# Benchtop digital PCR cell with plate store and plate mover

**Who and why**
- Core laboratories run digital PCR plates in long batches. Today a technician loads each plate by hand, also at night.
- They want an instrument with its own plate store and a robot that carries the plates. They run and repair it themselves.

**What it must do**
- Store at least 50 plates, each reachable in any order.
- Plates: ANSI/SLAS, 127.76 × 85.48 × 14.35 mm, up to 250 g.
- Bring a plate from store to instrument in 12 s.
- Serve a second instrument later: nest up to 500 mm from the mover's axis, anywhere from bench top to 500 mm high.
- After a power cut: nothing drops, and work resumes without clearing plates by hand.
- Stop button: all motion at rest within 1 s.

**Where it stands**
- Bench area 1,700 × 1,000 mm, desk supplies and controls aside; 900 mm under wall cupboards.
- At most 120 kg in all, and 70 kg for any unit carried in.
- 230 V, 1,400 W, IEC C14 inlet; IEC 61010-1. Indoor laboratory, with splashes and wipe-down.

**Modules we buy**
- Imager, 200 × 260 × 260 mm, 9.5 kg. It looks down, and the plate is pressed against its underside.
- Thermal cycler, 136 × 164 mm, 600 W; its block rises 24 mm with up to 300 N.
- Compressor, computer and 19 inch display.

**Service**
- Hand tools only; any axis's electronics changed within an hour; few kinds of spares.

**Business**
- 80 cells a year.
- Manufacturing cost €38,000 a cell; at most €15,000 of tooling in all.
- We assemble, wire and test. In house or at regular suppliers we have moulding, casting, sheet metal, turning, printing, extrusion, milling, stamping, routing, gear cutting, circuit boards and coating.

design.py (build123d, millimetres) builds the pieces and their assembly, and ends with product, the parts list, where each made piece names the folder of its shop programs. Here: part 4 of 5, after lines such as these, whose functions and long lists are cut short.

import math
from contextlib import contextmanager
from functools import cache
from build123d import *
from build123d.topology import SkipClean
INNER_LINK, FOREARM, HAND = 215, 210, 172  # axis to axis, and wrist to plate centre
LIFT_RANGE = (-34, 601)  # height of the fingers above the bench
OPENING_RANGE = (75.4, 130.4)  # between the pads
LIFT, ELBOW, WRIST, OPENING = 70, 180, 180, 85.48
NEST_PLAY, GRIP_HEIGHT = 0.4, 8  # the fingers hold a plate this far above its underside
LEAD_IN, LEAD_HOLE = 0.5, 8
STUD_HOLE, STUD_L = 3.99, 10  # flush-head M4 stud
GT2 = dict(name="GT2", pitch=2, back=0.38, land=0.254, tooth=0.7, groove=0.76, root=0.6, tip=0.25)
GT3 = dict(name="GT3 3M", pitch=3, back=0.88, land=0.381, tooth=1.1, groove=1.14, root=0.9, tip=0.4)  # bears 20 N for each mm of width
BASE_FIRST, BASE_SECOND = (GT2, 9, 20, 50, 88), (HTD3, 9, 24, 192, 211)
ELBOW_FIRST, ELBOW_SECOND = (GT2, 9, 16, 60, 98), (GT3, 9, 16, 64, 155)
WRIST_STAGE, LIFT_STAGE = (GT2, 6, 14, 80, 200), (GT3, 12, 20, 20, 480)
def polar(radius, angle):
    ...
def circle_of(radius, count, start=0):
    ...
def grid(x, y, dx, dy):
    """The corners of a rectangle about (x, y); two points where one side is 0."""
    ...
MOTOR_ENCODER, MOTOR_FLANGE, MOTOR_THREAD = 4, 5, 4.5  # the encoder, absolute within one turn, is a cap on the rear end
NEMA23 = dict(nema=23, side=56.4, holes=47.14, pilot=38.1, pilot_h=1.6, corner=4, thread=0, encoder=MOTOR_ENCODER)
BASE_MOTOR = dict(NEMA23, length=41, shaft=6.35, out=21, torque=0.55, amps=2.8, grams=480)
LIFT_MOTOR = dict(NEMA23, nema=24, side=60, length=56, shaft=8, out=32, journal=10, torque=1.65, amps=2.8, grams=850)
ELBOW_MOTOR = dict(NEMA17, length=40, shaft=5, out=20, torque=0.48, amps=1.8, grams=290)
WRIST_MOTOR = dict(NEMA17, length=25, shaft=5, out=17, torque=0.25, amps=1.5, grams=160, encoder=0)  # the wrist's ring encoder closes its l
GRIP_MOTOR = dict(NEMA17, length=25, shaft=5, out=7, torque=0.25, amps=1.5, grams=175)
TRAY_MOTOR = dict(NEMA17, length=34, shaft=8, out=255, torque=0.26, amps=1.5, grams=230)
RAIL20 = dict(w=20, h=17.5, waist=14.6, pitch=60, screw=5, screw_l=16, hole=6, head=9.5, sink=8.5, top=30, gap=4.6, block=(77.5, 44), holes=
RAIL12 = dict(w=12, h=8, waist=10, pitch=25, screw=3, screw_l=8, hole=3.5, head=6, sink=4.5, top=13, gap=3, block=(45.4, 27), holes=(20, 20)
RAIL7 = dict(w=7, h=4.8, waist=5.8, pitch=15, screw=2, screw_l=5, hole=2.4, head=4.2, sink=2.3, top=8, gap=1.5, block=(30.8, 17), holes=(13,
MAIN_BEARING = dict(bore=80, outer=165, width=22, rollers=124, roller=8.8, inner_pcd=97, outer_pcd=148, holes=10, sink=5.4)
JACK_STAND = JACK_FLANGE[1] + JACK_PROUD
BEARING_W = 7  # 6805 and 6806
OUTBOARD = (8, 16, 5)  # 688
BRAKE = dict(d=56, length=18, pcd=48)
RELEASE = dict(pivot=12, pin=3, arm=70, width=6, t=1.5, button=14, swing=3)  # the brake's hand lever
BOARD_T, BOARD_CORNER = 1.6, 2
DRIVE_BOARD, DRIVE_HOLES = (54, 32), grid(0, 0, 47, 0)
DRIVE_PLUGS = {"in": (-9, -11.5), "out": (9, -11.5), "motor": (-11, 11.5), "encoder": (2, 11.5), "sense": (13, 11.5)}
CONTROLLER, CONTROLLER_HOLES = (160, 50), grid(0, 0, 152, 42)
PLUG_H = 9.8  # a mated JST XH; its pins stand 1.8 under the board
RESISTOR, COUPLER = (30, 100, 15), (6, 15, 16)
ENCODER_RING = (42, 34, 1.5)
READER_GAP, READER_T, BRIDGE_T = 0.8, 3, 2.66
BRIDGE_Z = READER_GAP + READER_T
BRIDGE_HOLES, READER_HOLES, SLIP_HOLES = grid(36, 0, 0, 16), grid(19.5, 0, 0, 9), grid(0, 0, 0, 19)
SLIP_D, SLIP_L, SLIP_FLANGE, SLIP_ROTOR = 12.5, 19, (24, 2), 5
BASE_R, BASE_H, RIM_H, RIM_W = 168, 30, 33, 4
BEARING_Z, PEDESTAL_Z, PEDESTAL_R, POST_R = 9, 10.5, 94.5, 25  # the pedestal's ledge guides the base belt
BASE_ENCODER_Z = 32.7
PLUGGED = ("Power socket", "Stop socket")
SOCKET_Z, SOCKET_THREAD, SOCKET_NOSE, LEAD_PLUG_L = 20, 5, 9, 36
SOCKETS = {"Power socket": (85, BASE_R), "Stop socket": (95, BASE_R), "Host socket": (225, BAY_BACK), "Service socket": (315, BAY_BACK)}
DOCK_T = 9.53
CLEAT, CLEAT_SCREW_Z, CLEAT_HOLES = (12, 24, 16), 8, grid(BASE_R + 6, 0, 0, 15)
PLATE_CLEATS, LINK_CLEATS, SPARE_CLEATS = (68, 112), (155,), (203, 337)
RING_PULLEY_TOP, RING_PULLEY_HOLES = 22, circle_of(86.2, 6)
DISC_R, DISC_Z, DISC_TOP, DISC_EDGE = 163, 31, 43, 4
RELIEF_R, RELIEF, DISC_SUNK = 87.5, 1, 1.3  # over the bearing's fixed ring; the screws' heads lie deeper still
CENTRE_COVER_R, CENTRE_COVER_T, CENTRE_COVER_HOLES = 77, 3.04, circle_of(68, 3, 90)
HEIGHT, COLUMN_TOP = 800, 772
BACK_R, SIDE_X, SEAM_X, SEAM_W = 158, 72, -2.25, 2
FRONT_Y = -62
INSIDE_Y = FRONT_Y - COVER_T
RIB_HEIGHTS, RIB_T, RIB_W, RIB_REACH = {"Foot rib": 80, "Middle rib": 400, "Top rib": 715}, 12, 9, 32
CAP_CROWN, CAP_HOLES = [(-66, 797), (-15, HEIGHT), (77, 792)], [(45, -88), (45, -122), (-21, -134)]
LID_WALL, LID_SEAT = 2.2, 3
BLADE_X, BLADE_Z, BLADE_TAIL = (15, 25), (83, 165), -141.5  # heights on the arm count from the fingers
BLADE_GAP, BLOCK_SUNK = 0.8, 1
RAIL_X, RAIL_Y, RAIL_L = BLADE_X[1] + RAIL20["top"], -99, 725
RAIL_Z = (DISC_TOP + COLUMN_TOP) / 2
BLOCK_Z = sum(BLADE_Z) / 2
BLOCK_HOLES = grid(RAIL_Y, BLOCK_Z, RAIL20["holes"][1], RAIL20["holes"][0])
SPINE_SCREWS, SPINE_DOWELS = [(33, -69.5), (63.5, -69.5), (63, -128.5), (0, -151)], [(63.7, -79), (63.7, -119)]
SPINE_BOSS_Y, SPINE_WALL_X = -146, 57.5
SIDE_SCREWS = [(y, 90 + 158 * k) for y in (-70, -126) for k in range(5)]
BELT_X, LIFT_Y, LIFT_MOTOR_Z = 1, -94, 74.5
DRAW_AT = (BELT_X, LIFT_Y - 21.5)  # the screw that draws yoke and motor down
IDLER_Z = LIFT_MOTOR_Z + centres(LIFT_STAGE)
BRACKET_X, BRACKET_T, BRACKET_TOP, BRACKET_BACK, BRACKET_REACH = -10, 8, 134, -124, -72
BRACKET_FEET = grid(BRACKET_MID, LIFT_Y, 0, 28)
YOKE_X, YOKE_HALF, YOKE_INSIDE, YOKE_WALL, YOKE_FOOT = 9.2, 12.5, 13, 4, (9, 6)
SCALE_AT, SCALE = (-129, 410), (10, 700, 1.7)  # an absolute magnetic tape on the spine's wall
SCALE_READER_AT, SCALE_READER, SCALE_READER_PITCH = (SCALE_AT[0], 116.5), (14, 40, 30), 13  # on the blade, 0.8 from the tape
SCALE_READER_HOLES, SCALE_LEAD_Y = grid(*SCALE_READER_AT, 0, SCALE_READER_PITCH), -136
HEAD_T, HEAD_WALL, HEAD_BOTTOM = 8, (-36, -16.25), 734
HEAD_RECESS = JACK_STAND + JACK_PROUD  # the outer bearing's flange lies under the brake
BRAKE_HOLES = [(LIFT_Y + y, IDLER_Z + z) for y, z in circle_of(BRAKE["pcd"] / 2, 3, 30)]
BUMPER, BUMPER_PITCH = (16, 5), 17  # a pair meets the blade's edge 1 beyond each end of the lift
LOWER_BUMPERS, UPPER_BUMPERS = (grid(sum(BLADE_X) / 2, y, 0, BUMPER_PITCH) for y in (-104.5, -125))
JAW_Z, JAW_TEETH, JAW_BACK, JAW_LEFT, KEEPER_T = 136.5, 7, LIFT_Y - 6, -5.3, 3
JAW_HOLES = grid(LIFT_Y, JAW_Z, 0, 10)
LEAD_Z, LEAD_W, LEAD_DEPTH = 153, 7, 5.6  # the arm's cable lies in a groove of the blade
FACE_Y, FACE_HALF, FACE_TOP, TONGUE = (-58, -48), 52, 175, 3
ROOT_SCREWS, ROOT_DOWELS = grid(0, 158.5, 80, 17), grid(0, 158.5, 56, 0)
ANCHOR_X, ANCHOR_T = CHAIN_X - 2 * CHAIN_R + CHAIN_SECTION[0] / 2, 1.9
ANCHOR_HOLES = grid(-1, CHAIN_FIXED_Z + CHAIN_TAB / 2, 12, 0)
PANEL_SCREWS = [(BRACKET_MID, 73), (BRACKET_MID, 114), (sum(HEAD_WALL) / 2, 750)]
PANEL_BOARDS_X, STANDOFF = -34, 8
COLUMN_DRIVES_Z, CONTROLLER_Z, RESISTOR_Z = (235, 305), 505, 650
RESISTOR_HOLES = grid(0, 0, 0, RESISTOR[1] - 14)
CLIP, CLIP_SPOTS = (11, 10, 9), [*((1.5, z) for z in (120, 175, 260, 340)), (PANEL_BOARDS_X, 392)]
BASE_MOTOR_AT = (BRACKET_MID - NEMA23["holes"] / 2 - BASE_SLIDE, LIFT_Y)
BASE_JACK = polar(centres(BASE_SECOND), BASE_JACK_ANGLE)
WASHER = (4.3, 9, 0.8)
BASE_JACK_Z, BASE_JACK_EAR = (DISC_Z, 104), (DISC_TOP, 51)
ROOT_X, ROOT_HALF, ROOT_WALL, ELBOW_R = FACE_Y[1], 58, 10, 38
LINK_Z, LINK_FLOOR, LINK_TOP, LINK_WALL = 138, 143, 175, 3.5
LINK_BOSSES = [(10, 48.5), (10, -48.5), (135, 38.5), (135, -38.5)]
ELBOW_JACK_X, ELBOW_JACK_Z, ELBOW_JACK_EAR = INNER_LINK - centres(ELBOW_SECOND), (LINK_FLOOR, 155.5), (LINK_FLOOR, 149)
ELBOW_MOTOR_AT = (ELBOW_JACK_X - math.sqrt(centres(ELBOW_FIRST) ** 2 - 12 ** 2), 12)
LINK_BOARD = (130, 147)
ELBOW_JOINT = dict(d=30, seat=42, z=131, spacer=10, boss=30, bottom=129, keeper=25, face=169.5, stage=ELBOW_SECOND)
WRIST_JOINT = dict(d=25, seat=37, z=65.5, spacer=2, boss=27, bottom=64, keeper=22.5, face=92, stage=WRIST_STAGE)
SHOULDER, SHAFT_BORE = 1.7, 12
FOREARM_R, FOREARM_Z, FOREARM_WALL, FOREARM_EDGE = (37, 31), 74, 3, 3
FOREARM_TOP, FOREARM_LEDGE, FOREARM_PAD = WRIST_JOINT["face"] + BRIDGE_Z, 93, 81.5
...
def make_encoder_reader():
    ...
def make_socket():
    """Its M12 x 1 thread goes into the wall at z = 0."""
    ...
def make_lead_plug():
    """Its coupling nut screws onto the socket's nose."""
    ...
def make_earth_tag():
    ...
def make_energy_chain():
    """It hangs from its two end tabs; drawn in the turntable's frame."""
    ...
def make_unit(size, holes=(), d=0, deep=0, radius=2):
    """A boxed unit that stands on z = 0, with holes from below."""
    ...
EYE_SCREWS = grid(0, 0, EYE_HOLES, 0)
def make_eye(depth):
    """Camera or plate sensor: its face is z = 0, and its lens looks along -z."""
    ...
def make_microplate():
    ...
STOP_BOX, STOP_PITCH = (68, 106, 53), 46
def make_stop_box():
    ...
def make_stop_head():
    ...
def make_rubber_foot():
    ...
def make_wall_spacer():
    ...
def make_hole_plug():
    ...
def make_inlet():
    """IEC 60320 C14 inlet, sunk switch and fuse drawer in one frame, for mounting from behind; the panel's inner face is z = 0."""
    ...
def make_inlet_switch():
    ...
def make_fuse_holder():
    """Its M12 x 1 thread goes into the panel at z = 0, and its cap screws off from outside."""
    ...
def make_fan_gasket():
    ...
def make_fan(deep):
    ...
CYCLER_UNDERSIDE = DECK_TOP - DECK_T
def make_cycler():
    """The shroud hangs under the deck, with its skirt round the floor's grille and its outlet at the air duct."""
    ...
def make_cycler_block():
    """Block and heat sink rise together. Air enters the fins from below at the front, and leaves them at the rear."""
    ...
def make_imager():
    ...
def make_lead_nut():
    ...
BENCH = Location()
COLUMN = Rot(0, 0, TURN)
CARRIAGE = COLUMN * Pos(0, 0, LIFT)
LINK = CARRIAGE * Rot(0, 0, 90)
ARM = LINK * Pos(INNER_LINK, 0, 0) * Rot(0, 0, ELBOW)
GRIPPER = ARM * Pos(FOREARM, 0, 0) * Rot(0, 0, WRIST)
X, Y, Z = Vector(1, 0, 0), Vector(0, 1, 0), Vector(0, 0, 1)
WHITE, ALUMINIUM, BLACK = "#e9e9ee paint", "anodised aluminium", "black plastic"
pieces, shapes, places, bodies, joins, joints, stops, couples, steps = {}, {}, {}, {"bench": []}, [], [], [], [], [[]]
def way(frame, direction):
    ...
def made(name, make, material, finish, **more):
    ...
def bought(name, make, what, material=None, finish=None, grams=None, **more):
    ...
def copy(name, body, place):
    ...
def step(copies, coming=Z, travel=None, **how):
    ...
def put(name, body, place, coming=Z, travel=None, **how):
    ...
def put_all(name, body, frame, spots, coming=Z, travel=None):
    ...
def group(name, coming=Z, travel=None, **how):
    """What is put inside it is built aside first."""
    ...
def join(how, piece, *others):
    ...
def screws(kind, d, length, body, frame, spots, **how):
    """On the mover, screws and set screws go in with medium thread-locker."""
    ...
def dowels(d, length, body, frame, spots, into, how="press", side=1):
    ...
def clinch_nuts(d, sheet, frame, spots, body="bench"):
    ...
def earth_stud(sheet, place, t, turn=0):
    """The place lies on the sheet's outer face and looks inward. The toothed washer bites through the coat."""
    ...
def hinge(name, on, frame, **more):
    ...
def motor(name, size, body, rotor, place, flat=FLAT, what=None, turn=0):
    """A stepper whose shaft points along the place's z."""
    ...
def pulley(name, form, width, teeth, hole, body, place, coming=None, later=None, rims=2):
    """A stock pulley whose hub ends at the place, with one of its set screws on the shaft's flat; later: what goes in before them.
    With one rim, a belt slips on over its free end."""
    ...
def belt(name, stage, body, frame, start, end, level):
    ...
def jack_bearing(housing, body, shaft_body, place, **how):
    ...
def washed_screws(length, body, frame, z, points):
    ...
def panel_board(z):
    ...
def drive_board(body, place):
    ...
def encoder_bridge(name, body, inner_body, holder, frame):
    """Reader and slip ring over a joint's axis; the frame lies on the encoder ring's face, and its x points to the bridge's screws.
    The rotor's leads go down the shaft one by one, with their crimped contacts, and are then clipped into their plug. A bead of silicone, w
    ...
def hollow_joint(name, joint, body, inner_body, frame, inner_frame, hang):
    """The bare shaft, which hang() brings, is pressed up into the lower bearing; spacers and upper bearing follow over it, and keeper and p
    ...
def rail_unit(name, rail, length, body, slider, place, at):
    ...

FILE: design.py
def list_pieces():
    al, sheet_al, steel, stainless = "aluminium 6061-T6", "aluminium 5052-H32", "steel DC01", "stainless steel 303"
    for name in ("Base ring", "Ring pulley", "Base jack housing", "Elbow jack housing", "Motor bracket", "Column head", "Carriage blade", "Belt jaw", "Belt keeper",
                 "Elbow pulley", "Wrist pulley", "Elbow keeper", "Wrist keeper", "Wrist motor plate", "Grip motor plate", "Encoder bridge", "Locating plate",
                 "Instrument link", "Hotel frame", "Hotel stay", "Nut block", "Tray deck", "Deck post", "Lift yoke", "Dock bar"):
        made(name, None, al, ALUMINIUM)
    for names, material, finish in (
            (("Turntable", "Carriage face", "Inner link", "Forearm", "Gripper body", "Centre cover"), al, WHITE),
            (("Vent cover", "Front panel", "Side cover"), steel, WHITE),
            (("Cap", "Link lid", "Link belly", "Link skirt", "Elbow collar", "Forearm lid", "Gripper lid"), "PA12", "#f2f2f4 paint"),
            (RIB_HEIGHTS, "PA12", "grey plastic"),
            (("Tray flap", "Flap frame"), "PA12", "black paint"),
            (("Base jackshaft", "Elbow jackshaft", "Idler shaft", "Elbow shaft", "Wrist shaft", "Elbow inner spacer", "Elbow outer spacer",
              "Wrist inner spacer", "Wrist outer spacer"), stainless, "stainless steel"),
            (("Rack",), "alloy steel 42CrMo4", "nickel"),
            (("Chain anchor",), steel, "zinc steel"),
            (("Chassis", "Bulkhead", "Air duct"), "galvanised steel DX51D", "zinc steel"),
            (("Grip spring",), "spring steel", "zinc steel"),
            (("Finger", "Tray motor angle", "Nut bar"), "stainless steel 304", "stainless steel"),
            (("Dock cleat", "Pinion"), "brass C360", "brass"),
            (("Shelf", "Hotel roof"), sheet_al, ALUMINIUM),
            (("Rear panel", "Hood"), steel, "#a6a8b5 paint"),
            (("Upper fascia", "Lower fascia", "Service door"), "ABS", BLACK),
            (("Drive board", "Controller board"), "FR4", "green plastic"),
            (("Spine",), "aluminium 6063-T6", "black anodised aluminium"),
            (("Tray",), al, "black anodised aluminium"),
            (("Teach target",), al, "#1c2350 paint"),
            (("Blue cover",), "ABS", "#1e88e0 plastic"),
            (("Bezel",), "ABS", "#26272a plastic"),
            (("Hotel foot",), "acetal (POM)", BLACK),
            (("Finger pad",), "rubber NBR", "black rubber")):
        for name in names:
            made(name, None, material, finish)
    for name, entry in pieces.items():
        shapes[name] = globals()["make_" + entry["folder"]]

    main = "bolted crossed roller bearing 80 x 165 x 22, static 50.9 kN"
    bought("Main bearing outer ring", make_main_bearing_outer, main, "bearing steel", "ground steel", 1479)
    bought("Main bearing inner ring", make_main_bearing_inner, main, "bearing steel", "ground steel", 1121,
           threads=threads(5, on_z(MAIN_BEARING["width"], BEARING_SCREWS), MAIN_BEARING["width"]))
    jack = "flanged ball bearing F698 ZZ with extended inner ring, 8 x 19 x 6"
    bought("Jack bearing outer ring", make_jack_bearing_outer, jack, "bearing steel", "ground steel", 6)
    bought("Jack bearing inner ring", make_jack_bearing_inner, jack, "bearing steel", "ground steel", 2.5)
    bought("Outboard bearing outer ring", lambda: make_sleeve(10.7, OUTBOARD[1], 0, OUTBOARD[2]), "BEARING 688")
    bought("Outboard bearing inner ring", lambda: make_sleeve(OUTBOARD[0], 10.6, 0, OUTBOARD[2]), "BEARING 688")
    slip, encoder = "capsule slip ring 12.5 mm, 12 gold circuits of 2 A", "absolute magnetic ring encoder 42 mm, 18 bit, 3.3 V"
    bought("Slip ring stator", make_slip_ring_stator, slip, "PBT", BLACK, 9)
    bought("Slip ring rotor", lambda: make_sleeve(0, SLIP_ROTOR, -SLIP_L - SLIP_ROTOR, -2.05), slip, "PBT", "gold", 2)
    bought("Encoder ring", lambda: make_sleeve(ENCODER_RING[1], ENCODER_RING[0], -ENCODER_RING[2], 0), "magnetic code ring 42 x 34 for an absolute encoder", "ferrite", "dark grey plastic", 5)
    bought("Encoder reader", make_encoder_reader, "read head of an " + encoder, "PBT", "blue plastic", 2, threads=threads(2, on_z(0, READER_HOLES), READER_T))
    brake = "slim spring-applied brake 1.5 N m with hand release, 42 V 9 W, bore 8, 56 x 18"
    bought("Brake", make_brake_body, brake, "mild steel S235", "zinc steel", 240)
    bought("Brake disc", make_brake_disc, brake, "steel hub with linings", "black steel", 25)
    bought("Brake lever", make_brake_lever, brake, "mild steel S235", WHITE, 22)
    bought("Braking resistor", lambda: make_unit(RESISTOR, RESISTOR_HOLES, 3, 6), "aluminium-clad braking resistor 56 ohm 60 W, with thermal fuse", "aluminium", "aluminium", 80,
           threads=threads(3, on_z(0, RESISTOR_HOLES, -1), 6))
    bought("Bus coupler", lambda: make_unit(COUPLER, radius=0.5), "keyed wire-to-wire plug and socket, 5 pins, 42 V 3 A", "PA6", "white plastic", 2)
    nose = Pos(0, 0, SOCKET_NOSE)
    for name, what in zip([*SOCKETS, *REAR_SOCKETS], ("T-coded, 42 V 12 A", "A-coded, 4 pins", "A-coded, 5 pins, for USB", "B-coded, for RS-485", "D-coded, for Ethernet", "A-coded, 8 pins")):
        bought(name, make_socket, f"M12 panel socket, {what}", "brass", "nickel", 14,
               threads=[thread(12, Location(), SOCKET_THREAD, True)] + [thread(12, nose, 6, True)] * (name in (*PLUGGED, "Tray stop socket")))
    bought("Socket nut", lambda: make_nut(12, 15, 3), "panel nut M12 x 1", "brass", "nickel", 2, threads=[thread(12, Pos(0, 0, 3), 3)])
    bought("Lead plug", make_lead_plug, "moulded M12 plug of a lead, 42 V 12 A", "TPU", BLACK, 15, threads=[thread(12, nose, 5.5)])
    bought("Earth tag", make_earth_tag, "crimped earth ring tag M4", "copper", "tin", 1)
    for use in ("Earth", "Inlet"):
        bought(f"{use} stud", lambda: make_dowel(4, STUD_L), f"STUD M4x{STUD_L}")
        bought(f"{use} nut", lambda: make_nut(4, 7, 3.2), "ISO4032 M4")
    bought("Cable clip", make_cable_clip, "self-adhesive cable clip, 9 x 6 inside", "PA6", "white plastic")
    bought("Energy chain", make_energy_chain, "energy chain 8 x 9 inside, radius 24, with end brackets", "PA6-GF30", BLACK, 55, flexible=True)
    bought("Lift scale", lambda: make_unit(SCALE, radius=0), f"self-adhesive absolute magnetic tape with cover strip, {SCALE[0]} x {SCALE[1]}", "stainless steel 430", "stainless steel", 50)
    feet = grid(0, 0, 0, SCALE_READER_PITCH)
    bought("Scale reader", lambda: make_unit(SCALE_READER, feet, 3, 8), "read head of an absolute magnetic linear encoder, 0.01 mm, gap to 1.3, SSI, 3.3 V", "aluminium", "blue plastic", 30,
           threads=threads(3, on_z(0, feet, -1), 8))
    eye = threads(2, on_z(0, EYE_SCREWS, -1), 5)
    bought("Camera", lambda: make_eye(18), "camera module with barcode decoder and RS-485, 42 V 1 W", "aluminium", "black paint", 14, threads=eye)
    bought("Plate sensor", lambda: make_eye(12), "reflective plate sensor, range 150, with LED lamp, 3.3 V 0.3 W", "PC", BLACK, 6, threads=eye)
    bought("Bumper", lambda: make_sleeve(0, BUMPER[0], -BUMPER[1], 0), f"FOOT {BUMPER[0]}x{BUMPER[1]}", finish="black rubber")
    for d in (3, 4):
        bought(f"Set screw M{d}", lambda d=d: make_set_screw(d), f"ISO4026 M{d}x{SET_SCREW_L}", finish="black steel")
        bought(f"Clinch nut M{d}", lambda d=d: make_clinch_nut(d), f"CLINCH M{d}")
    bought("Spring pin", make_neck_pin, f"grooved pin with neck DIN 1469, {SPRING_PIN} x {NECK_PIN_L}", "stainless steel 303", "stainless steel")
    bought("Wrist cable bush", lambda: make_sleeve(8, SHAFT_BORE - 0.05, 0, 15), "nylon cable bush 8 x 12 x 15", "PA6", "white plastic")
    bought("Diamond pin", lambda: make_diamond_pin(6, 16, 9), "diamond dowel pin 6 m6 x 16, ground", "stainless steel 420", "ground steel")
    bought("Finger diamond pin", lambda: make_diamond_pin(FINGER_PIN, 8, 3.5), f"diamond dowel pin {FINGER_PIN} m6 x 8, ground", "stainless steel 420", "ground steel")
    bought("Thumb screw", make_thumb_screw, "knurled thumb screw M6 x 20, with collar, head 24 x 15", "steel", "black steel", threads=[thread(6, Location(), 20, True)])
    bought("Shoulder screw", make_shoulder_screw, "shoulder screw 6 x 10, M5, ISO 7379, 12.9", "steel", "black steel", threads=[thread(5, Location(), 9.5, True)])
    bought("Long cable bush", lambda: make_sleeve(6, LEAD_HOLE - 0.05, -16, 0), "nylon cable bush 6 x 8 x 16", "PA6", "white plastic")
    bought("Toothed washer", lambda: make_sleeve(4.3, 8, 0, 0.5), "toothed lock washer DIN 6798 M4", "spring steel", "zinc steel")
    bought("Washer M4", lambda: make_sleeve(*WASHER[:2], 0, WASHER[2]), "ISO7089 M4")
    bought("Insert M3", lambda: make_sleeve(3, 4, -6, 0), "INSERT M3x6")
    bought("Standoff", lambda: make_sleeve(3, 4.2, 0, STANDOFF), f"STANDOFF M3x{STANDOFF}")
    bought("Board spacer", lambda: make_sleeve(3.2, 6, 0, 4), "nylon spacer sleeve M3 x 4", "PA6", "white plastic")
    bought("Microplate", make_microplate, "microfluidic array plate, ANSI/SLAS 1 footprint", "PS", "#0c0d10 plastic", 60, prop=True)
    bought("Power supply", lambda: make_unit((175, 72, 35), radius=6), "desktop power supply 100-240 V to 42 V, 3.6 A, 150 W", "PC", BLACK, 660)
    stop = "bench box with emergency stop button, four NC contacts, and reset button, two NO contacts, 42 V 3 A"
    bought("Stop box", make_stop_box, stop, "PC", "yellow plastic", 240)
    bought("Stop button", make_stop_head, stop, "PC", "red plastic", 15)
    bought("Reset button", lambda: make_sleeve(0, 22, 66, 68), stop, "PC", "blue plastic", 3)

    bought("Rubber foot", make_rubber_foot, "screw-on rubber foot 40 x 18 with steel washer", "rubber", "black rubber")
    bought("Wall spacer", make_wall_spacer, "screw-on rubber buffer 36 x 30 with steel washer", "rubber", "black rubber")
    bought("Hole plug", make_hole_plug, "snap-in hole plug 16", "PA6", "white plastic")
    inlet = "IEC appliance inlet C14 with sunk two-pole switch and fuse drawer, 10 A 250 V, screwed from behind"
    bought("Mains inlet", make_inlet, inlet, "PA6 V0", BLACK, 70)
    bought("Mains switch", make_inlet_switch, inlet, "PA6 V0", "chrome", 8)
    bought("Fuse holder", make_fuse_holder, "panel fuse holder M12 with time-lag fuse 5 x 20, 2.5 A", "PA6 V0", BLACK, 8, threads=[thread(12, Location(), 10, True)])
    bought("Stop relay", lambda: make_unit(STOP_RELAY, STOP_RELAY_HOLES, 4, 8), "two-channel safety relay with cross-fault detection and monitored reset, 24 V 2 W, contacts 6 A", "PA6 V0", "yellow plastic", 210,
           threads=threads(4, on_z(0, STOP_RELAY_HOLES, -1), 8))
    bought("Fan gasket", make_fan_gasket, f"self-adhesive foam gasket for a frame of {FAN[0]}, {GASKET_T} thick", "foam", "black rubber")
    for (name, (_, deep)), watts, grams in zip(FANS.items(), (4, 18), (190, 330)):
        bought(name, lambda deep=deep: make_fan(deep), f"fan {FAN[0]} x {deep}, 24 V {watts} W, with inserts", "PBT", BLACK, grams, threads=threads(4, on_z(0, grid(0, 0, FAN[1], FAN[1]), -1), 10))
    bought("Display", lambda: make_unit((SCREEN[0] + 24, SCREEN[1] + 24, 12)), "19 inch touch display with cover glass, 24 V 20 W", "glass", "#b9bcc0 plastic", 2100)
    cycler = f"Peltier thermal cycler with lifting block, linear actuator {BLOCK_LIFT} mm 300 N, 48 V 600 W, with thermostat and thermal fuse"
    bought("Cycler", make_cycler, cycler, "aluminium", "aluminium", 1700, threads=threads(5, on_z(CYCLER_UNDERSIDE, CYCLER_HOLES), 12))
    bought("Cycler block", make_cycler_block, cycler, "aluminium", "aluminium", 3500)
    bought("Imager", make_imager, "five-colour fluorescence imager with pressure manifold, 24 V 60 W", "aluminium", "black paint", 9500,
           threads=threads(5, on_z(DECK_TOP, IMAGER_HOLES, -1), 14))
    for name, what, grams in (("Instrument supply", "enclosed power supply 100-240 V to 48 V and 24 V, 1200 W", 2300),
                              ("Pump module", "diaphragm compressor module with tank, 24 V 80 W", 4200), ("Computer", "fanless box computer, 24 V 45 W", 2400)):
        size = MODULES[name][1]
        holes = grid(0, 0, size[0] - 30, size[1] - 30)
        bought(name, lambda size=size, holes=holes: make_unit(size, holes, 4, 8, 4), what, "galvanised steel", "zinc steel", grams, threads=threads(4, on_z(0, holes, -1), 8))


def build_base():
    ring = put("Base ring", "bench", BENCH)
    bearing = Pos(0, 0, BEARING_Z)
    step([copy("Main bearing outer ring", "bench", bearing), copy("Main bearing inner ring", "column", COLUMN * bearing)])
    screws("Cap", 5, 25, "bench", bearing, on_z(MAIN_BEARING["width"] - MAIN_BEARING["sink"], circle_of(MAIN_BEARING["outer_pcd"] / 2, MAIN_BEARING["holes"])))
    put("Ring pulley", "bench", BENCH)
    screws("Cap", 3, 20, "bench", BENCH, on_z(RING_PULLEY_TOP, RING_PULLEY_HOLES))
    join("glue", ring, put("Encoder ring", "bench", Pos(0, 0, BASE_ENCODER_Z)))
    for name, (angle, radius) in SOCKETS.items():
        put(name, "bench", radial(angle, radius, SOCKET_Z), Vector(*polar(1, angle)), 30)
    return ring


def build_column():
    x, y = way(COLUMN, X), way(COLUMN, Y)
    disc = put("Turntable", "column", COLUMN)
    dowels(4, 20, "column", COLUMN, on_z(DISC_TOP - 11, SPINE_DOWELS), disc)
    join("glue", disc, *put_all("Bumper", "column", COLUMN, on_z(DISC_TOP, LOWER_BUMPERS, -1)))
    with group("spine"):
        join("glue", put("Spine", "column", COLUMN), put("Lift scale", "column", COLUMN * on_x(SPINE_WALL_X, [SCALE_AT], -1)[0], -x))
        seat = COLUMN * Plane((RAIL_X, RAIL_Y, RAIL_Z), Z, -X).location
        rail_unit("Lift", RAIL20, RAIL_L, "column", "link", seat, LIFT + BLOCK_Z - RAIL_Z)
        with group("blade", -x):
            put("Carriage blade", "link", CARRIAGE)
            put("Scale reader", "link", CARRIAGE * on_x(BLADE_X[1], [SCALE_READER_AT])[0], x)
            screws("Flat", 3, 16, "link", CARRIAGE, on_x(BLADE_X[0], SCALE_READER_HOLES, -1))
        screws("Flat", 5, 14, "link", CARRIAGE, on_x(BLADE_X[0] + BLOCK_SUNK, BLOCK_HOLES, -1))
        with group("chain anchor", -x):
            clinch_nuts(3, put("Chain anchor", "column", COLUMN), COLUMN, on_x(ANCHOR_X + ANCHOR_T, CHAIN_FIXED_HOLES), "column")
        screws("Button", 3, 6, "column", COLUMN, on_y(SPINE_BOSS_Y + ANCHOR_T, ANCHOR_HOLES))
        put("Energy chain", "column", COLUMN, in_place="threaded")
        screws("Button", 3, 8, "link", CARRIAGE, on_x(BLADE_X[0] - 2, CHAIN_MOVING_HOLES, -1))
        screws("Button", 3, 6, "column", COLUMN, on_x(ANCHOR_X - 2, CHAIN_FIXED_HOLES, -1))
    screws("Flat", 6, 25, "column", COLUMN, on_z(DISC_Z + DISC_SUNK, SPINE_SCREWS, -1))

    hub = BELT_X - belt_level(*LIFT_STAGE[:3])
    first = BASE_JACK_Z[1] + JACK_STAND + belt_level(GT2, BASE_FIRST[1], BASE_FIRST[3])
    with group("lift drive", path=[Z * 4, -x * 150]):
        put("Motor bracket", "column", COLUMN)
        with group("lift motor", -x):
            _, spindle = step(motor("Lift", LIFT_MOTOR, "column", "lift rotor", COLUMN * on_x(BRACKET_X - BRACKET_T, [(LIFT_Y, LIFT_MOTOR_Z)])[0]))
            driver = pulley("Lift", *LIFT_STAGE[:3], 8, "lift rotor", COLUMN * on_x(hub, [(LIFT_Y, LIFT_MOTOR_Z)])[0])
        band = belt("Lift belt", LIFT_STAGE, "column", COLUMN * ALONG_X.location, (LIFT_Y, LIFT_MOTOR_Z), (LIFT_Y, IDLER_Z), BELT_X)
        with group("lift yoke", x, 40):
            yoke, place = put("Lift yoke", "column", COLUMN), COLUMN * on_x(YOKE_X, [(LIFT_Y, LIFT_MOTOR_Z)])[0]
            rings = step([copy("Outboard bearing outer ring", "column", place), copy("Outboard bearing inner ring", "lift rotor", place)], x, 20)
            join("press", yoke, rings[0])
        join("press", spindle, rings[1])
        screws("Cap", 4, 18, "column", COLUMN, on_x(BRACKET_X - BRACKET_T - MOTOR_FLANGE, LIFT_MOTOR_SCREWS, -1))
        with group("base motor"):
            step(motor("Base", BASE_MOTOR, "column", "base rotor", COLUMN * on_z(BRACKET_TOP, [BASE_MOTOR_AT], -1)[0]))
            small = pulley("Base motor", *BASE_FIRST[:3], 6.35, "base rotor", COLUMN * on_z(first + belt_level(*BASE_FIRST[:3]), [BASE_MOTOR_AT], -1)[0])
        put_all("Nut bar", "column", COLUMN, on_z(BRACKET_UNDERSIDE, grid(*BASE_MOTOR_AT, 0, NEMA23["holes"])), -x, 70)
        screws("Cap", 4, 18, "column", COLUMN, on_z(BRACKET_TOP + MOTOR_FLANGE, BASE_MOTOR_SCREWS))
    screws("Flat", 4, 20, "column", COLUMN, on_z(DISC_Z + DISC_SUNK, BRACKET_FEET, -1))
    screws("Cap", 5, 55, "column", COLUMN, on_z(LIFT_MOTOR_Z + YOKE_HALF, [DRAW_AT]))

    axle = lambda at, side=1: COLUMN * on_x(at, [(LIFT_Y, IDLER_Z)], side)[0]
    with group("head", path=[-x * 20, Z * 120]):  # its pulley goes sideways into the slack belt
        head = put("Column head", "column", COLUMN)
        join("glue", head, *put_all("Bumper", "column", COLUMN, on_z(COLUMN_TOP, UPPER_BUMPERS), -Z))
        rings = [jack_bearing(head, "column", "lift idler", axle(HEAD_WALL[1]), path=[x * 8, -Z * 60]), jack_bearing(head, "column", "lift idler", axle(HEAD_WALL[0] + HEAD_RECESS, -1))]
        idler = pulley("Idler", *LIFT_STAGE[:3], 8, "lift idler", axle(hub), -Z, lambda: join("glue", put("Idler shaft", "lift idler", axle(0), -x), *rings))
        place = COLUMN * Plane((HEAD_WALL[0], LIFT_Y, IDLER_Z), Z, -X).location
        step([copy("Brake", "column", place), copy("Brake disc", "lift idler", place), copy("Brake lever", "brake release", place)], -x)
        hinge("brake release", "column", place * on_y(0, [(0, RELEASE["pivot"])], -1)[0], range=[0, RELEASE["swing"]], holds_by=["Brake lever-1", "Brake-1"])
        screws("Cap", 3, 25, "column", COLUMN, on_x(HEAD_WALL[0] - BRAKE["length"], BRAKE_HOLES, -1))
    screws("Cap", 5, 20, "column", COLUMN, on_z(COLUMN_TOP + HEAD_T, SPINE_SCREWS[:3]))
    hinge("lift idler", "column", axle(hub))

    # The draw screw now pulls the lift motor down to 180 N, by the belt's note, and its three screws are tightened. In service only the flared shell comes off for this.
    put("Belt jaw", "link", CARRIAGE, -x, 100)
    put("Belt keeper", "link", CARRIAGE, -x, 100)
    screws("Flat", 4, 30, "link", CARRIAGE, on_x(JAW_LEFT - KEEPER_T, JAW_HOLES, -1))
    couples.append(dict(follows="lift rotor", drive="lift", ratio=360 / (GT3["pitch"] * LIFT_STAGE[2]), between=[driver, "Belt jaw-1"], belt=band))
    couples.append(dict(follows="lift idler", drive="lift rotor", between=[idler, driver], belt=band))

    jack = COLUMN * Pos(*BASE_JACK, 0)
    with group("base jack", Z, 200):
        housing = put("Base jack housing", "column", jack * Rot(0, 0, 90))
        rings = [jack_bearing(housing, "column", "base jack", jack * on_z(z, [(0, 0)], side)[0]) for z, side in zip(BASE_JACK_Z, (-1, 1))]
        join("glue", put("Base jackshaft", "base jack", jack, Z, 150), *rings)
        large = pulley("Base jack", GT2, BASE_FIRST[1], BASE_FIRST[3], 8, "base jack", jack * Pos(0, 0, BASE_JACK_Z[1] + JACK_STAND), rims=1)
    washed_screws(20, "column", COLUMN, BASE_JACK_EAR[1], BASE_JACK_SCREWS)
    planet = pulley("Base pinion", *BASE_SECOND[:3], 8, "base jack", jack * on_z(BASE_JACK_Z[0] - JACK_STAND, [(0, 0)], -1)[0], rims=1)
    hinge("base jack", "column", jack * Pos(0, 0, BASE_JACK_Z[1]))
    couples.append(dict(follows="base rotor", drive="base jack", between=[small, large], belt=belt("Base motor belt", BASE_FIRST, "column", COLUMN, BASE_MOTOR_AT, BASE_JACK, first)))

    with group("front panel", y):
        panel = put("Front panel", "column", COLUMN)
        join("press", panel, *put_all("Standoff", "column", COLUMN, on_y(FRONT_Y, COLUMN_STANDOFFS, -1), y, 20))
        join("glue", panel, *put_all("Cable clip", "column", COLUMN, on_y(INSIDE_Y, CLIP_SPOTS, -1), -y, 20))
        for z in COLUMN_DRIVES_Z:
            drive_board("column", COLUMN * panel_board(z))
        put("Controller board", "column", COLUMN * panel_board(CONTROLLER_Z), -y)
        screws("Button", 3, 6, "column", COLUMN * panel_board(CONTROLLER_Z), on_z(BOARD_T, CONTROLLER_HOLES))
        put("Braking resistor", "column", COLUMN * on_y(INSIDE_Y, [(PANEL_BOARDS_X, RESISTOR_Z)], -1)[0], -y)
        screws("Button", 3, 6, "column", COLUMN, on_y(FRONT_Y, RESISTOR_SCREWS))
    screws("Button", 3, 6, "column", COLUMN, on_y(FRONT_Y, PANEL_SCREWS))
    return planet


def build_gripper():
    x = way(GRIPPER, X)
    body = put("Gripper body", "gripper", GRIPPER)
    drive_board("gripper", GRIPPER * Pos(HAND_BOARD[0], 0, HAND_BOARD[1]))
    join("press", body, put("Spring pin", "gripper", GRIPPER * on_z(SPRING_Z + NECK_Z, [(PINION_X, SPRING_ANCHOR_Y)], -1)[0]))
    put("Grip spring", "left jaw", GRIPPER * on_y(SPRING_ENDS[0], [(PINION_X, SPRING_Z)], -1)[0])
    for jaw, turn in (("left jaw", 0), ("right jaw", 180)):
        side, out = GRIPPER * Pos(PINION_X, 0, 0) * Rot(0, 0, turn), 1 - turn // 90
        slide = side * Pos(0, JAW_SHIFT, 0)
        runner = rail_unit("Grip", RAIL7, GRIP_RAIL_L, "gripper", jaw, side * Pos(GRIP_RAIL_X, 0, HAND_FLOOR) * Rot(0, 0, 90), JAW_SHIFT)
        if not turn:  # the left jaw's block stops at these pins, before the pinion comes to the racks' ends
            pins = dowels(3, 8, "gripper", GRIPPER, on_z(HAND_Z + 0.2, JAW_STOPS), body)
            stops.extend(dict(joint=jaw, at=(limit - OPENING) / 2, between=["Grip block-1", pin]) for limit, pin in zip(OPENING_RANGE, pins))
        with group(jaw + " rack"):
            rack = put("Rack", jaw, slide * Pos(0, 0, RACK_Z))
            dowels(FINGER_PIN, 8, jaw, slide, on_z(RACK_Z + RACK_T - 8.5, FINGER_DOWELS[:1]), rack, side=-1)
            join("press", rack, *put_all("Finger diamond pin", jaw, slide, on_z(RACK_Z + RACK_T - 0.5, FINGER_DOWELS[1:], -1), -Z, 18))
            if not turn:
                join("press", rack, put("Spring pin", jaw, slide * Pos(0, SPRING_POST_Y, SPRING_Z - NECK_Z), -Z, 20))
        screws("Flat", 2, 6, jaw, slide, on_z(RACK_Z + RACK_T, RACK_HOLES))
        with group(jaw + " finger", -Z):
            finger = put("Finger", jaw, GRIPPER * Pos(0, out * (FINGER_Y + JAW_SHIFT), 0))
            join("glue", finger, put("Finger pad", jaw, GRIPPER * Pos(0, out * (OPENING + PAD_T) / 2, 0), way(side, -Y), 20))
        screws("Flat", 2.5, 8, jaw, slide, on_z(RACK_Z + RACK_T, FINGER_HOLES))
        joints.append(dict(name=jaw, type="slide", on="gripper", moves=jaw, at=(runner * Pos(0, 0, RAIL7["top"])).position, axis=way(side, Y),
                           range=[(limit - OPENING) / 2 for limit in OPENING_RANGE]))
    face, meshed = GRIP_LEDGE + GRIP_PLATE_T, math.degrees(JAW_SHIFT / PINION_R)
    with group("grip drive"):
        put("Grip motor plate", "gripper", GRIPPER * Pos(0, 0, GRIP_LEDGE))
        _, shaft = step(motor("Grip", GRIP_MOTOR, "gripper", "grip rotor", GRIPPER * on_z(face, [(PINION_X, 0)], -1)[0], turn=-meshed))
        screws("Flat", 3, 6, "gripper", GRIPPER, on_z(GRIP_LEDGE, GRIP_MOTOR_SCREWS, -1))
        join("glue", shaft, put("Pinion", "grip rotor", GRIPPER * Pos(PINION_X, 0, 0) * Rot(0, 0, meshed), -Z))
    screws("Flat", 3, 8, "gripper", GRIPPER, on_z(face, GRIP_PLATE_HOLES))
    for name, y in (("Camera", -EYE_Y), ("Plate sensor", EYE_Y)):
        put(name, "gripper", GRIPPER * on_x(HAND_FRONT - HAND_WALL, [(y, EYE_Z)], -1)[0], path=[-x * 5, Z * 60])
        screws("Flat", 2, 8, "gripper", GRIPPER, on_x(HAND_FRONT, grid(y, EYE_Z, EYE_HOLES, 0)))
    ratio = -math.degrees(1 / PINION_R)
    couples.append(dict(follows="grip rotor", drive="left jaw", ratio=ratio, between=["Pinion-1", "Rack-1"]))
    couples.append(dict(follows="right jaw", drive="grip rotor", ratio=1 / ratio, between=["Rack-2", "Pinion-1"]))


def hang_wrist_shaft():
    shaft = put("Wrist shaft", "gripper", GRIPPER)
    join("glue", shaft, put("Wrist cable bush", "gripper", GRIPPER * Pos(0, 0, WRIST_FLANGE_Z), -Z, 20))
    put("Gripper lid", "gripper", GRIPPER)
    return shaft


def hang_elbow_shaft():
    shaft = put("Elbow shaft", "forearm", ARM)
    with group("collar"):
        join("press", put("Elbow collar", "forearm", ARM), put("Insert M3", "forearm", ARM * on_z(FOREARM_TOP, [COLLAR_BOSS], -1)[0], -Z, 20))  # melted in
    return shaft

def build_forearm():
    arm = put("Forearm", "forearm", ARM)
    wheel = hollow_joint("Wrist", WRIST_JOINT, "forearm", "gripper", ARM * Pos(FOREARM, 0, 0), GRIPPER, hang_wrist_shaft)
    with group("gripper", -Z):  # still open, it is plugged to the slip ring's lead on its way up
        build_gripper()
    screws("Flat", 3, 35, "gripper", GRIPPER, on_z(HAND_Z + WRIST_SUNK, WRIST_FLANGE_HOLES, -1))
    screws("Cap", 3, 8, "gripper", GRIPPER, on_z(HAND_TOP + LID_SEAT, HAND_BOSSES))
    level, face = belt_height(WRIST_JOINT), FOREARM_LEDGE + WRIST_PLATE_T
    with group("wrist drive"):
        put("Wrist motor plate", "forearm", ARM * Pos(0, 0, FOREARM_LEDGE))
        step(motor("Wrist", WRIST_MOTOR, "forearm", "wrist rotor", ARM * on_z(face, [(WRIST_MOTOR_X, 0)], -1)[0]))
        screws("Button", 3, 6, "forearm", ARM, on_z(FOREARM_LEDGE, WRIST_MOTOR_SCREWS, -1))
        small = pulley("Wrist motor", *WRIST_STAGE[:3], 5, "wrist rotor", ARM * Pos(WRIST_MOTOR_X, 0, level - belt_level(*WRIST_STAGE[:3])), coming=-Z)
    couples.append(dict(follows="wrist rotor", drive="wrist", between=[small, wheel], belt=belt("Wrist belt", WRIST_STAGE, "forearm", ARM, (WRIST_MOTOR_X, 0), (FOREARM, 0), level)))
    screws("Button", 3, 6, "forearm", ARM, on_z(face, WRIST_PLATE_HOLES))
    drive_board("forearm", ARM * Pos(FOREARM_BOARD[0], 0, FOREARM_BOARD[1]))
    join("glue", arm, put("Bus coupler", "forearm", ARM * Pos(0, 0, FOREARM_PAD - SPIGOT_SEAT)))
    put("Forearm lid", "forearm", ARM)
    screws("Cap", 3, 8, "forearm", ARM, on_z(FOREARM_TOP + LID_SEAT, LID_BOSSES))


def build_arm():
    jack = LINK * Pos(ELBOW_JACK_X, 0, 0)
    link = put("Inner link", "link", LINK)
    join("glue", link, put("Long cable bush", "link", LINK * on_x(ROOT_X + ROOT_WALL, [(-LEAD_AT[0], LEAD_Z)])[0], way(LINK, X), 22))
    join("glue", link, put("Link skirt", "link", LINK, -Z))
    wheel = hollow_joint("Elbow", ELBOW_JOINT, "link", "forearm", LINK * Pos(INNER_LINK, 0, 0), ARM, hang_elbow_shaft)
    with group("elbow jack"):
        housing = put("Elbow jack housing", "link", jack)
        inner = [jack_bearing(housing, "link", "elbow jack", jack * on_z(z, [(0, 0)], side)[0]) for z, side in zip(ELBOW_JACK_Z, (-1, 1))]
        join("glue", put("Elbow jackshaft", "elbow jack", jack), *inner)
    washed_screws(12, "link", LINK, ELBOW_JACK_EAR[1], ELBOW_JACK_SCREWS)
    hinge("elbow jack", "link", jack * Pos(0, 0, ELBOW_JACK_Z[1]))
    low, second = LINK_Z + 1.2, belt_height(ELBOW_JOINT)
    first = low - belt_level(GT2, ELBOW_FIRST[1], ELBOW_FIRST[3])
    pinion = pulley("Elbow pinion", *ELBOW_SECOND[:3], 8, "elbow jack", jack * on_z(second + belt_level(*ELBOW_SECOND[:3]), [(0, 0)], -1)[0], coming=Z)
    couples.append(dict(follows="elbow jack", drive="elbow", between=[pinion, wheel], belt=belt("Elbow belt", ELBOW_SECOND, "link", LINK, (ELBOW_JACK_X, 0), (INNER_LINK, 0), second)))
    with group("elbow motor"):
        step(motor("Elbow", ELBOW_MOTOR, "link", "elbow rotor", LINK * on_z(LINK_FLOOR, [ELBOW_MOTOR_AT], -1)[0]))
        small = pulley("Elbow motor", *ELBOW_FIRST[:3], 5, "elbow rotor", LINK * on_z(first + belt_level(*ELBOW_FIRST[:3]), [ELBOW_MOTOR_AT], -1)[0])
    screws("Cap", 3, 8, "link", LINK, on_z(LINK_Z, ELBOW_MOTOR_SCREWS, -1))
    large = pulley("Elbow jack", GT2, ELBOW_FIRST[1], ELBOW_FIRST[3], 8, "elbow jack", jack * on_z(low, [(0, 0)], -1)[0], rims=1)
    band = belt("Elbow motor belt", ELBOW_FIRST, "link", LINK, ELBOW_MOTOR_AT, (ELBOW_JACK_X, 0), first)
    couples.append(dict(follows="elbow rotor", drive="elbow jack", between=[small, large], belt=band))
    drive_board("link", LINK * Pos(LINK_BOARD[0], 0, LINK_BOARD[1]))
    put("Link belly", "link", LINK, -Z)
    screws("Cap", 3, 8, "link", LINK, on_z(LINK_Z - LID_SEAT, LINK_BOSSES, -1))
    with group("forearm", -Z):  # the slip ring's lead is plugged into its coupler on the way up
        build_forearm()
    screws("Flat", 3, 12, "forearm", ARM, on_z(FOREARM_Z, ELBOW_FLANGE_HOLES, -1))
    screws("Cap", 3, 16, "forearm", ARM, on_z(COLLAR_SCREW_Z, [COLLAR_BOSS], -1))


def build_mover():
    x, y = way(COLUMN, X), way(COLUMN, Y)
    ring = build_base()
    with group("column"):
        planet = build_column()
    level = BASE_JACK_Z[0] - JACK_STAND - belt_level(*BASE_SECOND[:3])
    couples.append(dict(follows="base jack", drive="base", planet=True, between=[planet, "Ring pulley-1"], belt=belt("Base belt", BASE_SECOND, "column", COLUMN, BASE_JACK, (0, 0), level)))
    screws("Cap", 5, 16, "column", COLUMN, on_z(WELL_Z, BEARING_SCREWS))
    encoder_bridge("base", "column", "bench", ring, COLUMN * Pos(0, 0, BASE_ENCODER_Z) * Rot(0, 0, 90))
    put("Centre cover", "column", COLUMN * Pos(0, 0, DISC_TOP), path=[Z * 3, y * 150])
    screws("Flat", 3, 8, "column", COLUMN, on_z(DISC_TOP + CENTRE_COVER_T, CENTRE_COVER_HOLES))

    with group("flared shell", -x):
        side = put("Side cover", "column", COLUMN)
        ribs = []
        for name, at in zip(RIB_HEIGHTS, RIB_SCREWS):
            ribs.append(put(name, "column", COLUMN, x))
            join("press", ribs[-1], put("Insert M3", "column", COLUMN * on_y(INSIDE_Y, [at])[0], y, 20))  # melted in
        join("glue", side, *ribs)
        join("glue", put("Blue cover", "column", COLUMN, -y), *ribs)
    screws("Button", 3, 6, "column", COLUMN, on_y(FRONT_Y, RIB_SCREWS))
    put("Vent cover", "column", COLUMN, x)
    screws("Button", 3, 8, "column", COLUMN, on_x(SIDE_X, SIDE_SCREWS))
    put("Cap", "column", COLUMN)
    screws("Cap", 3, 10, "column", COLUMN, on_z(COLUMN_TOP + HEAD_T + LID_SEAT, CAP_HOLES))

    with group("carriage face", y):
        dowels(4, 16, "link", CARRIAGE, on_y(FACE_Y[0] + 2, ROOT_DOWELS), put("Carriage face", "link", CARRIAGE))
    screws("Flat", 5, 20, "link", CARRIAGE, on_y(FACE_Y[1], FACE_HOLES))
    with group("arm", y):
        build_arm()
    screws("Cap", 5, 20, "link", LINK, on_x(ROOT_X + ROOT_WALL, ROOT_SCREWS))
    put("Link lid", "link", LINK)
    screws("Cap", 3, 8, "link", LINK, on_z(LINK_TOP + LID_SEAT, LINK_BOSSES))

    hinge("base", "bench", Pos(0, 0, BEARING_Z + MAIN_BEARING["width"] / 2), moves="column")
    joints.append(dict(name="lift", type="slide", on="column", moves="link", at=(CARRIAGE * Pos(BLADE_X[1], RAIL_Y, BLOCK_Z)).position, axis=Z, range=[z - LIFT for z in LIFT_RANGE],
                       after={"base": 180, "elbow": 120, "wrist": -150}))  # the gripper goes below the turntable only outside the base
    hinge("elbow", "link", ARM * Pos(0, 0, ELBOW_JOINT["z"] + BEARING_W), moves="forearm", after={"base": 180})  # away from the hotels
    hinge("wrist", "forearm", GRIPPER * Pos(0, 0, WRIST_JOINT["z"] + BEARING_W), moves="gripper", after={"base": 180, "elbow": 180})


def build_dock():
    plate = put("Locating plate", "bench", BENCH, Y)
    dowels(6, 16, "bench", BENCH, on_z(0.5, HOTEL_PINS[::2]), plate)
    line = Vector(*FOOT_PINS[1]) - Vector(*FOOT_PINS[0])
    spots = [Rot(0, 0, angle) * Pos(HOTEL_R, 0, 0) * Plane((*FOOT_PINS[1], 0.5), line, Z).location for angle in HOTEL_ANGLES]
    join("press", plate, *put_all("Diamond pin", "bench", BENCH, spots, travel=26))
    with group("instrument link", Vector(-1, 0.6, 0).normalized()):
        put("Instrument link", "bench", BENCH)
        screws("Button", 4, 6, "bench", BENCH, link_screws())
    for angle in PLATE_CLEATS + LINK_CLEATS + SPARE_CLEATS:
        place = Rot(0, 0, angle) * Pos(0, 0, DOCK_T)
        put("Dock cleat", "bench", place, way(place, X), 30)
        screws("Flat", 5, 20, "bench", place, [radial(0, BASE_R + CLEAT[0], CLEAT_SCREW_Z)])
        if angle not in SPARE_CLEATS:
            screws("Button", 4, 25, "bench", place, on_z(CLEAT[2], CLEAT_HOLES))
    for angle, radius in map(SOCKETS.get, PLUGGED):
        put("Lead plug", "bench", radial(angle, radius, SOCKET_Z), Vector(*polar(1, angle)), 30)


def build_hotel(number, angle):
    frame = Rot(0, 0, angle) * Pos(HOTEL_R, 0, 0)
    inward, roof, stay = way(frame, -X), frame * Pos(0, 0, ROOF_Z), [(STAY_X, math.copysign(STAY_Y, 91 - angle))]
    with group(f"hotel {number}"):
        put("Hotel foot", "bench", frame)
        put("Hotel frame", "bench", frame, -inward)
        screws("Flat", 5, 25, "bench", frame, on_x(FRAME_X + FRAME_T, FOOT_SCREWS))
        shelves = put_all("Shelf", "bench", frame, [Pos(0, 0, z) for z in SHELF_HEIGHTS], inward, 150)
        with group(f"roof {number}", inward):
            put("Hotel roof", "bench", roof)
            put("Teach target", "bench", roof)
            screws("Button", 3, 6, "bench", roof, on_z(-SHELF_T, TARGET_HOLES, -1))
        screws("Button", 3, 6, "bench", frame, on_x(FRAME_X - SHELF_T, FRAME_HOLES, -1))
        put("Hotel stay", "bench", frame * Pos(*stay[0], 0), inward)
        screws("Flat", 3, 25, "bench", frame, on_z(DOCK_T, stay, -1))
        screws("Button", 3, 8, "bench", roof, on_z(0, stay))
        filled = [k for k in range(SHELVES) if (number, k) != FREE_SHELF]
        for one, k in zip(step([copy("Microplate", "bench", frame * Pos(0, 0, SHELF_HEIGHTS[k])) for k in filled], path=[Z * 7, inward * 150]), filled):
            join("rests", one, shelves[k])
    put("Thumb screw", "bench", frame * Pos(*HOLD_DOWN, HOLD_DOWN_Z), path=[Z * 9, inward * 40])


def build_tray():
    put("Tray deck", "bench", BENCH)
    step([copy("Cycler", "bench", BENCH), copy("Cycler block", "cycler block", BENCH)], -Z)
    joints.append(dict(name="cycler block", type="slide", on="bench", moves="cycler block", at=(*NEST_AT, CYCLER_UNDERSIDE - 6), axis=Z, range=[0, BLOCK_LIFT]))
    screws("Button", 5, 16, "bench", BENCH, on_z(DECK_TOP, CYCLER_HOLES))
    runner = rail_unit("Tray", RAIL12, TRAY_RAIL_L, "bench", "tray", Pos(*TRAY_RAIL_AT, DECK_TOP), TRAY_BLOCK_X - TRAY_RAIL_AT[0])
    put_all("Board spacer", "bench", BENCH, on_z(DECK_TOP, TRAY_STOPS))  # the block's stops; the drive finds its zero at the rear one
    screws("Button", 3, 10, "bench", BENCH, on_z(DECK_TOP + 4, TRAY_STOPS))
    put("Tray", "tray", BENCH)
    screws("Flat", 3, 16, "tray", BENCH, on_z(TRAY_Z[1], TRAY_BLOCK_HOLES))
    what = f"lead screw stepper motor NEMA 17 x 34 with absolute encoder, Tr8 x {SCREW_LEAD}, {TRAY_MOTOR['out']} long, {TRAY_MOTOR['torque']} N m at {TRAY_MOTOR['amps']} A, 24 V"
    bought("Lead nut", make_lead_nut, what, "brass", "brass", 12)
    with group("tray drive"):
        put("Tray motor angle", "bench", BENCH)
        _, spindle = step(motor("Tray", TRAY_MOTOR, "bench", "tray rotor", on_x(TRAY_MOTOR_X, [(SCREW_Y, SCREW_Z)])[0], 0, what), -X, 280)
        screws("Button", 3, 5, "bench", BENCH, on_x(TRAY_MOTOR_X + PAN_T, TRAY_MOTOR_SCREWS))
        put("Nut block", "tray", BENCH, X, 280)
        nut = put("Lead nut", "tray", on_x(NUT_X[1], [(SCREW_Y, SCREW_Z)])[0], X, 280)
        screws("Button", 3, 10, "tray", BENCH, on_x(NUT_X[1] + 3.5, shifted(NUT_HOLES, SCREW_Y, SCREW_Z)))
    screws("Button", 4, 8, "bench", BENCH, on_z(DECK_TOP + PAN_T, ANGLE_HOLES))
    screws("Flat", 4, 20, "tray", BENCH, on_z(TRAY_Z[1] + 14, NUT_BLOCK_HOLES))
    board = Pos(*TRAY_BOARD, DECK_TOP)
    put_all("Board spacer", "bench", board, on_z(0, DRIVE_HOLES))
    put("Drive board", "bench", board * Pos(0, 0, 4))
    screws("Button", 3, 10, "bench", board, on_z(4 + BOARD_T, DRIVE_HOLES))
    put_all("Deck post", "bench", BENCH, on_z(0, DECK_POSTS), -Z)
    screws("Button", 5, 16, "bench", BENCH, on_z(DECK_TOP, DECK_POSTS))
    put("Imager", "bench", BENCH)
    screws("Button", 5, 16, "bench", BENCH, on_z(DECK_TOP - DECK_T, IMAGER_HOLES, -1))
    joints.append(dict(name="tray", type="slide", on="bench", moves="tray", at=(runner * Pos(0, 0, RAIL12["top"])).position, axis=X, range=[0, TRAY_TRAVEL]))
    couples.append(dict(follows="tray rotor", drive="tray", ratio=-360 / SCREW_LEAD, between=[spindle, nut], unit=True))


def build_flap():
    frame = put("Flap frame", "bench", BENCH)
    with group("weighted flap", -X, path=[X * 3, Z * 3, X * 40]):
        flap = put("Tray flap", "flap", BENCH)
        for end in flap_ends(TRAY_SLOT[2] - 1, FLAP_WEIGHT):
            dowels(6, 60, "flap", end, [Pos(0, 0, -62)], flap, "glue")
    for end in flap_ends(FLAP_FRAME_W):
        dowels(3, 16, "bench", end, [Pos(0, 0, -16)], frame, "glue")
    hinge("flap", "bench", on_y(TRAY_SLOT[0], [FLAP_PIVOT])[0], range=[0, FLAP_OPEN])
    stops.append(dict(joint="flap", at=0, between=[flap, frame]))
    return frame


def build_instrument():
    inside = lambda points: on_y(CASE_INNER_Y[0] + PAN_T, points) + on_y(CASE_INNER_Y[1] - PAN_T, points, -1)
    chassis = put("Chassis", "bench", BENCH)
    clinch_nuts(3, chassis, BENCH, inside(SILL_SCREWS))
    clinch_nuts(4, chassis, BENCH, on_z(CASE_FLOOR, FEET + DOCK_BAR_SCREWS))
    for at, turn in zip(EARTH_STUDS.values(), (90, 180, 90)):
        earth_stud(chassis, Pos(*at, CASE_Z[0]), PAN_T, turn)
    put_all("Rubber foot", "bench", BENCH, on_z(CASE_Z[0], FEET), -Z)
    screws("Button", 4, 12, "bench", BENCH, on_z(CASE_Z[0] - 7, FEET, -1))
    put("Dock bar", "bench", BENCH, -Z)
    screws("Button", 4, 10, "bench", BENCH, on_z(CASE_Z[0] - DOCK_BAR_T, DOCK_BAR_SCREWS, -1))
    with group("air duct"):
        duct = put("Air duct", "bench", BENCH)
        clinch_nuts(4, duct, BENCH, on_z(CASE_FLOOR + AIR_DUCT_T, AIR_DUCT_SCREWS))
        join("glue", duct, put("Fan gasket", "bench", on_x(AIR_DUCT_X[0], [FANS["Cycler fan"][0]], -1)[0], -X, 20))
    screws("Button", 4, 6, "bench", BENCH, on_z(CASE_Z[0], AIR_DUCT_SCREWS, -1))
    for name, (at, _) in MODULES.items():
        put(name, "bench", Pos(*at, CASE_FLOOR))
        screws("Button", 4, 8, "bench", BENCH, on_z(CASE_Z[0], module_holes(name), -1))
    with group("tray deck"):
        build_tray()
    screws("Button", 5, 12, "bench", BENCH, on_z(CASE_Z[0], DECK_POSTS, -1))
    with group("rear", -X):
        panel = put("Rear panel", "bench", BENCH)
        clinch_nuts(3, panel, BENCH, inside(REAR_SCREWS))
        clinch_nuts(4, panel, BENCH, on_z(CASE_FLOOR + PAN_T, PAN_FEET["rear"]) + on_x(CASE_X[0] + PAN_T, SPACER_AT))
        earth_stud(panel, on_x(CASE_X[0], [REAR_STUD])[0], PAN_T, -90)
        for name, (at, _) in FANS.items():
            put(name, "bench", on_x(CASE_X[0] + PAN_T, [at])[0], X)
        join("press", panel, *put_all("Inlet stud", "bench", BENCH, on_y(CASE_INNER_Y[0], INLET_STUDS), -Y, 15))
        inlet = on_y(CASE_INNER_Y[0] + PAN_T, [INLET_AT], -1)[0]
        step([copy("Mains inlet", "bench", inlet), copy("Mains switch", "bench", inlet)], Y, 40)  # it is wired once the panel stands, from above in the open case
        put_all("Inlet nut", "bench", BENCH, on_y(CASE_INNER_Y[0] + PAN_T + INLET_EARS[2], INLET_STUDS), Y, 15)
        put("Stop relay", "bench", on_x(CASE_X[0] + PAN_T, [STOP_RELAY_AT])[0], X)
        screws("Button", 4, 8, "bench", BENCH, on_x(CASE_X[0], STOP_RELAY_SCREWS, -1))
        for name, at in {**REAR_SOCKETS, "Fuse holder": FUSE_AT}.items():
            put(name, "bench", on_x(CASE_X[0], [at], -1)[0], -X, 40)
            put("Socket nut", "bench", on_x(CASE_X[0] + PAN_T, [at])[0], X, 40)
        screws("Button", 4, 10, "bench", BENCH, on_x(CASE_X[0], FAN_SCREWS, -1))
        put_all("Wall spacer", "bench", BENCH, on_x(CASE_X[0], SPACER_AT, -1), -X)
        screws("Button", 4, 12, "bench", BENCH, on_x(CASE_X[0] - 7, SPACER_AT, -1))
    with group("front", X):
        panel = put("Bulkhead", "bench", BENCH)
        clinch_nuts(3, panel, BENCH, inside(FRONT_SCREWS))
        clinch_nuts(4, panel, BENCH, on_z(CASE_FLOOR + PAN_T, PAN_FEET["front"]))
        put("Bezel", "bench", BENCH, X)
        with group("screen", X):
            join("glue", put("Upper fascia", "bench", BENCH), put("Display", "bench", on_x(UPPER_X - SCREEN_RECESS, [SCREEN_AT], -1)[0], -X))
        with group("lower front", X):
            panel = put("Lower fascia", "bench", BENCH)
            with group("flap", -X):
                frame = build_flap()
            join("glue", panel, frame)
            for spot in both_sides(EDGE_SCREWS):
                screws("Button", 3, 6, "bench", BENCH, [spot])
        screws("Cap", 4, 35, "bench", BENCH, on_x(CASE_X[1] - PAN_T, FASCIA_SCREWS["lower"] + FASCIA_SCREWS["upper"], -1))
        put("Service door", "bench", BENCH, X)
        screws("Flat", 3, 10, "bench", BENCH, on_x(LOWER_X, DOOR_SCREWS))
    screws("Button", 4, 6, "bench", BENCH, on_z(CASE_Z[0], PAN_FEET["front"] + PAN_FEET["rear"], -1))
    with group("hood", Z, 560):
        hood = put("Hood", "bench", BENCH)
        earth_stud(hood, on_y(CASE_Y[1], [HOOD_STUD], -1)[0], HOOD_T, -90)
    join("snap", hood, put("Hole plug", "bench", Pos(*PLUG_AT, CASE_Z[1])))
    for y, side in zip(CASE_Y, (-1, 1)):
        screws("Button", 3, 6, "bench", BENCH, on_y(y, SILL_SCREWS + FRONT_SCREWS + REAR_SCREWS, side))


SUPPLY_AT, STOP_AT = (45, 730), (-45, 670)  # behind the hotels; in use the stop box stands by the operator, on its 2 m lead
FREE_SHELF = (3, 12)  # hotel and shelf of the plate that the gripper holds


def build_cell():
    list_pieces()
    build_mover()
    build_dock()
    for number, angle in enumerate(HOTEL_ANGLES, 1):
        build_hotel(number, angle)
    with group("instrument", -Y):  # it slides on its feet until both shoulder screws drop in
        build_instrument()
    put_all("Shoulder screw", "bench", BENCH, on_z(DOCK_T, DOCK_PINS), travel=25)
    put("Lead plug", "bench", on_x(CASE_X[0], [REAR_SOCKETS["Tray stop socket"]], -1)[0], -X, 30)
    put("Microplate", "gripper", GRIPPER * Pos(HAND, 0, -GRIP_HEIGHT), -Z, 15)
    put("Power supply", "bench", Pos(*SUPPLY_AT, 0) * Rot(0, 0, 90))
    step([copy(name, "bench", Pos(STOP_AT[0], STOP_AT[1] + side * STOP_PITCH / 2, 0)) for name, side in (("Stop box", 0), ("Stop button", -1), ("Reset button", 1))])


@cache
def shape(name):
    return shapes[name]()


# ---- Wiring
def cable(d, finish, *runs):
    """Each run is a body, a frame and points in that frame."""
    points = [(body, (frame * Pos(*p)).position) for body, frame, spots in runs for p in spots]
    ways = [(points[min(k + 1, len(points) - 1)][1] - points[max(k - 1, 0)][1]).normalized() for k in range(len(points))]
    return dict(d=d, finish=finish, through=[[body, at, heading] for (body, at), heading in zip(points, ways)])


def plug(board, name, plugs=DRIVE_PLUGS):
    """The top of a board's plug, in the frame that the board is placed in."""
    return tuple((board * Pos(*plugs[name], BOARD_T + PLUG_H)).position)


BUS, MOTOR_LEAD, SIGNAL, MAINS, RIBBON = (3.5, "grey rubber"), (3.5, "black rubber"), (2, "grey rubber"), (6, "black rubber"), (1.6, "grey rubber")


def coil(x, y, radius, start, end, low, high):
    """Spare lead, laid in loops from one angle to the other."""
    count = round(abs(end - start) / 45)
    return [(*shifted([polar(radius, start + (end - start) * k / count)], x, y)[0], low + (high - low) * k / count) for k in range(count + 1)]


def stator_lead(x, face, angle):
    """A slip ring's wires rise through the bridge, and turn side by side toward the angle."""
    return [(*shifted([polar(radius, angle)], x)[0], face + BRIDGE_Z + rise) for radius, rise in ((0, 0), (0.4, 1.9), (1.5, 3.5), (3.1, 4.6), (5, 5), (8, 5), (13, 5))]
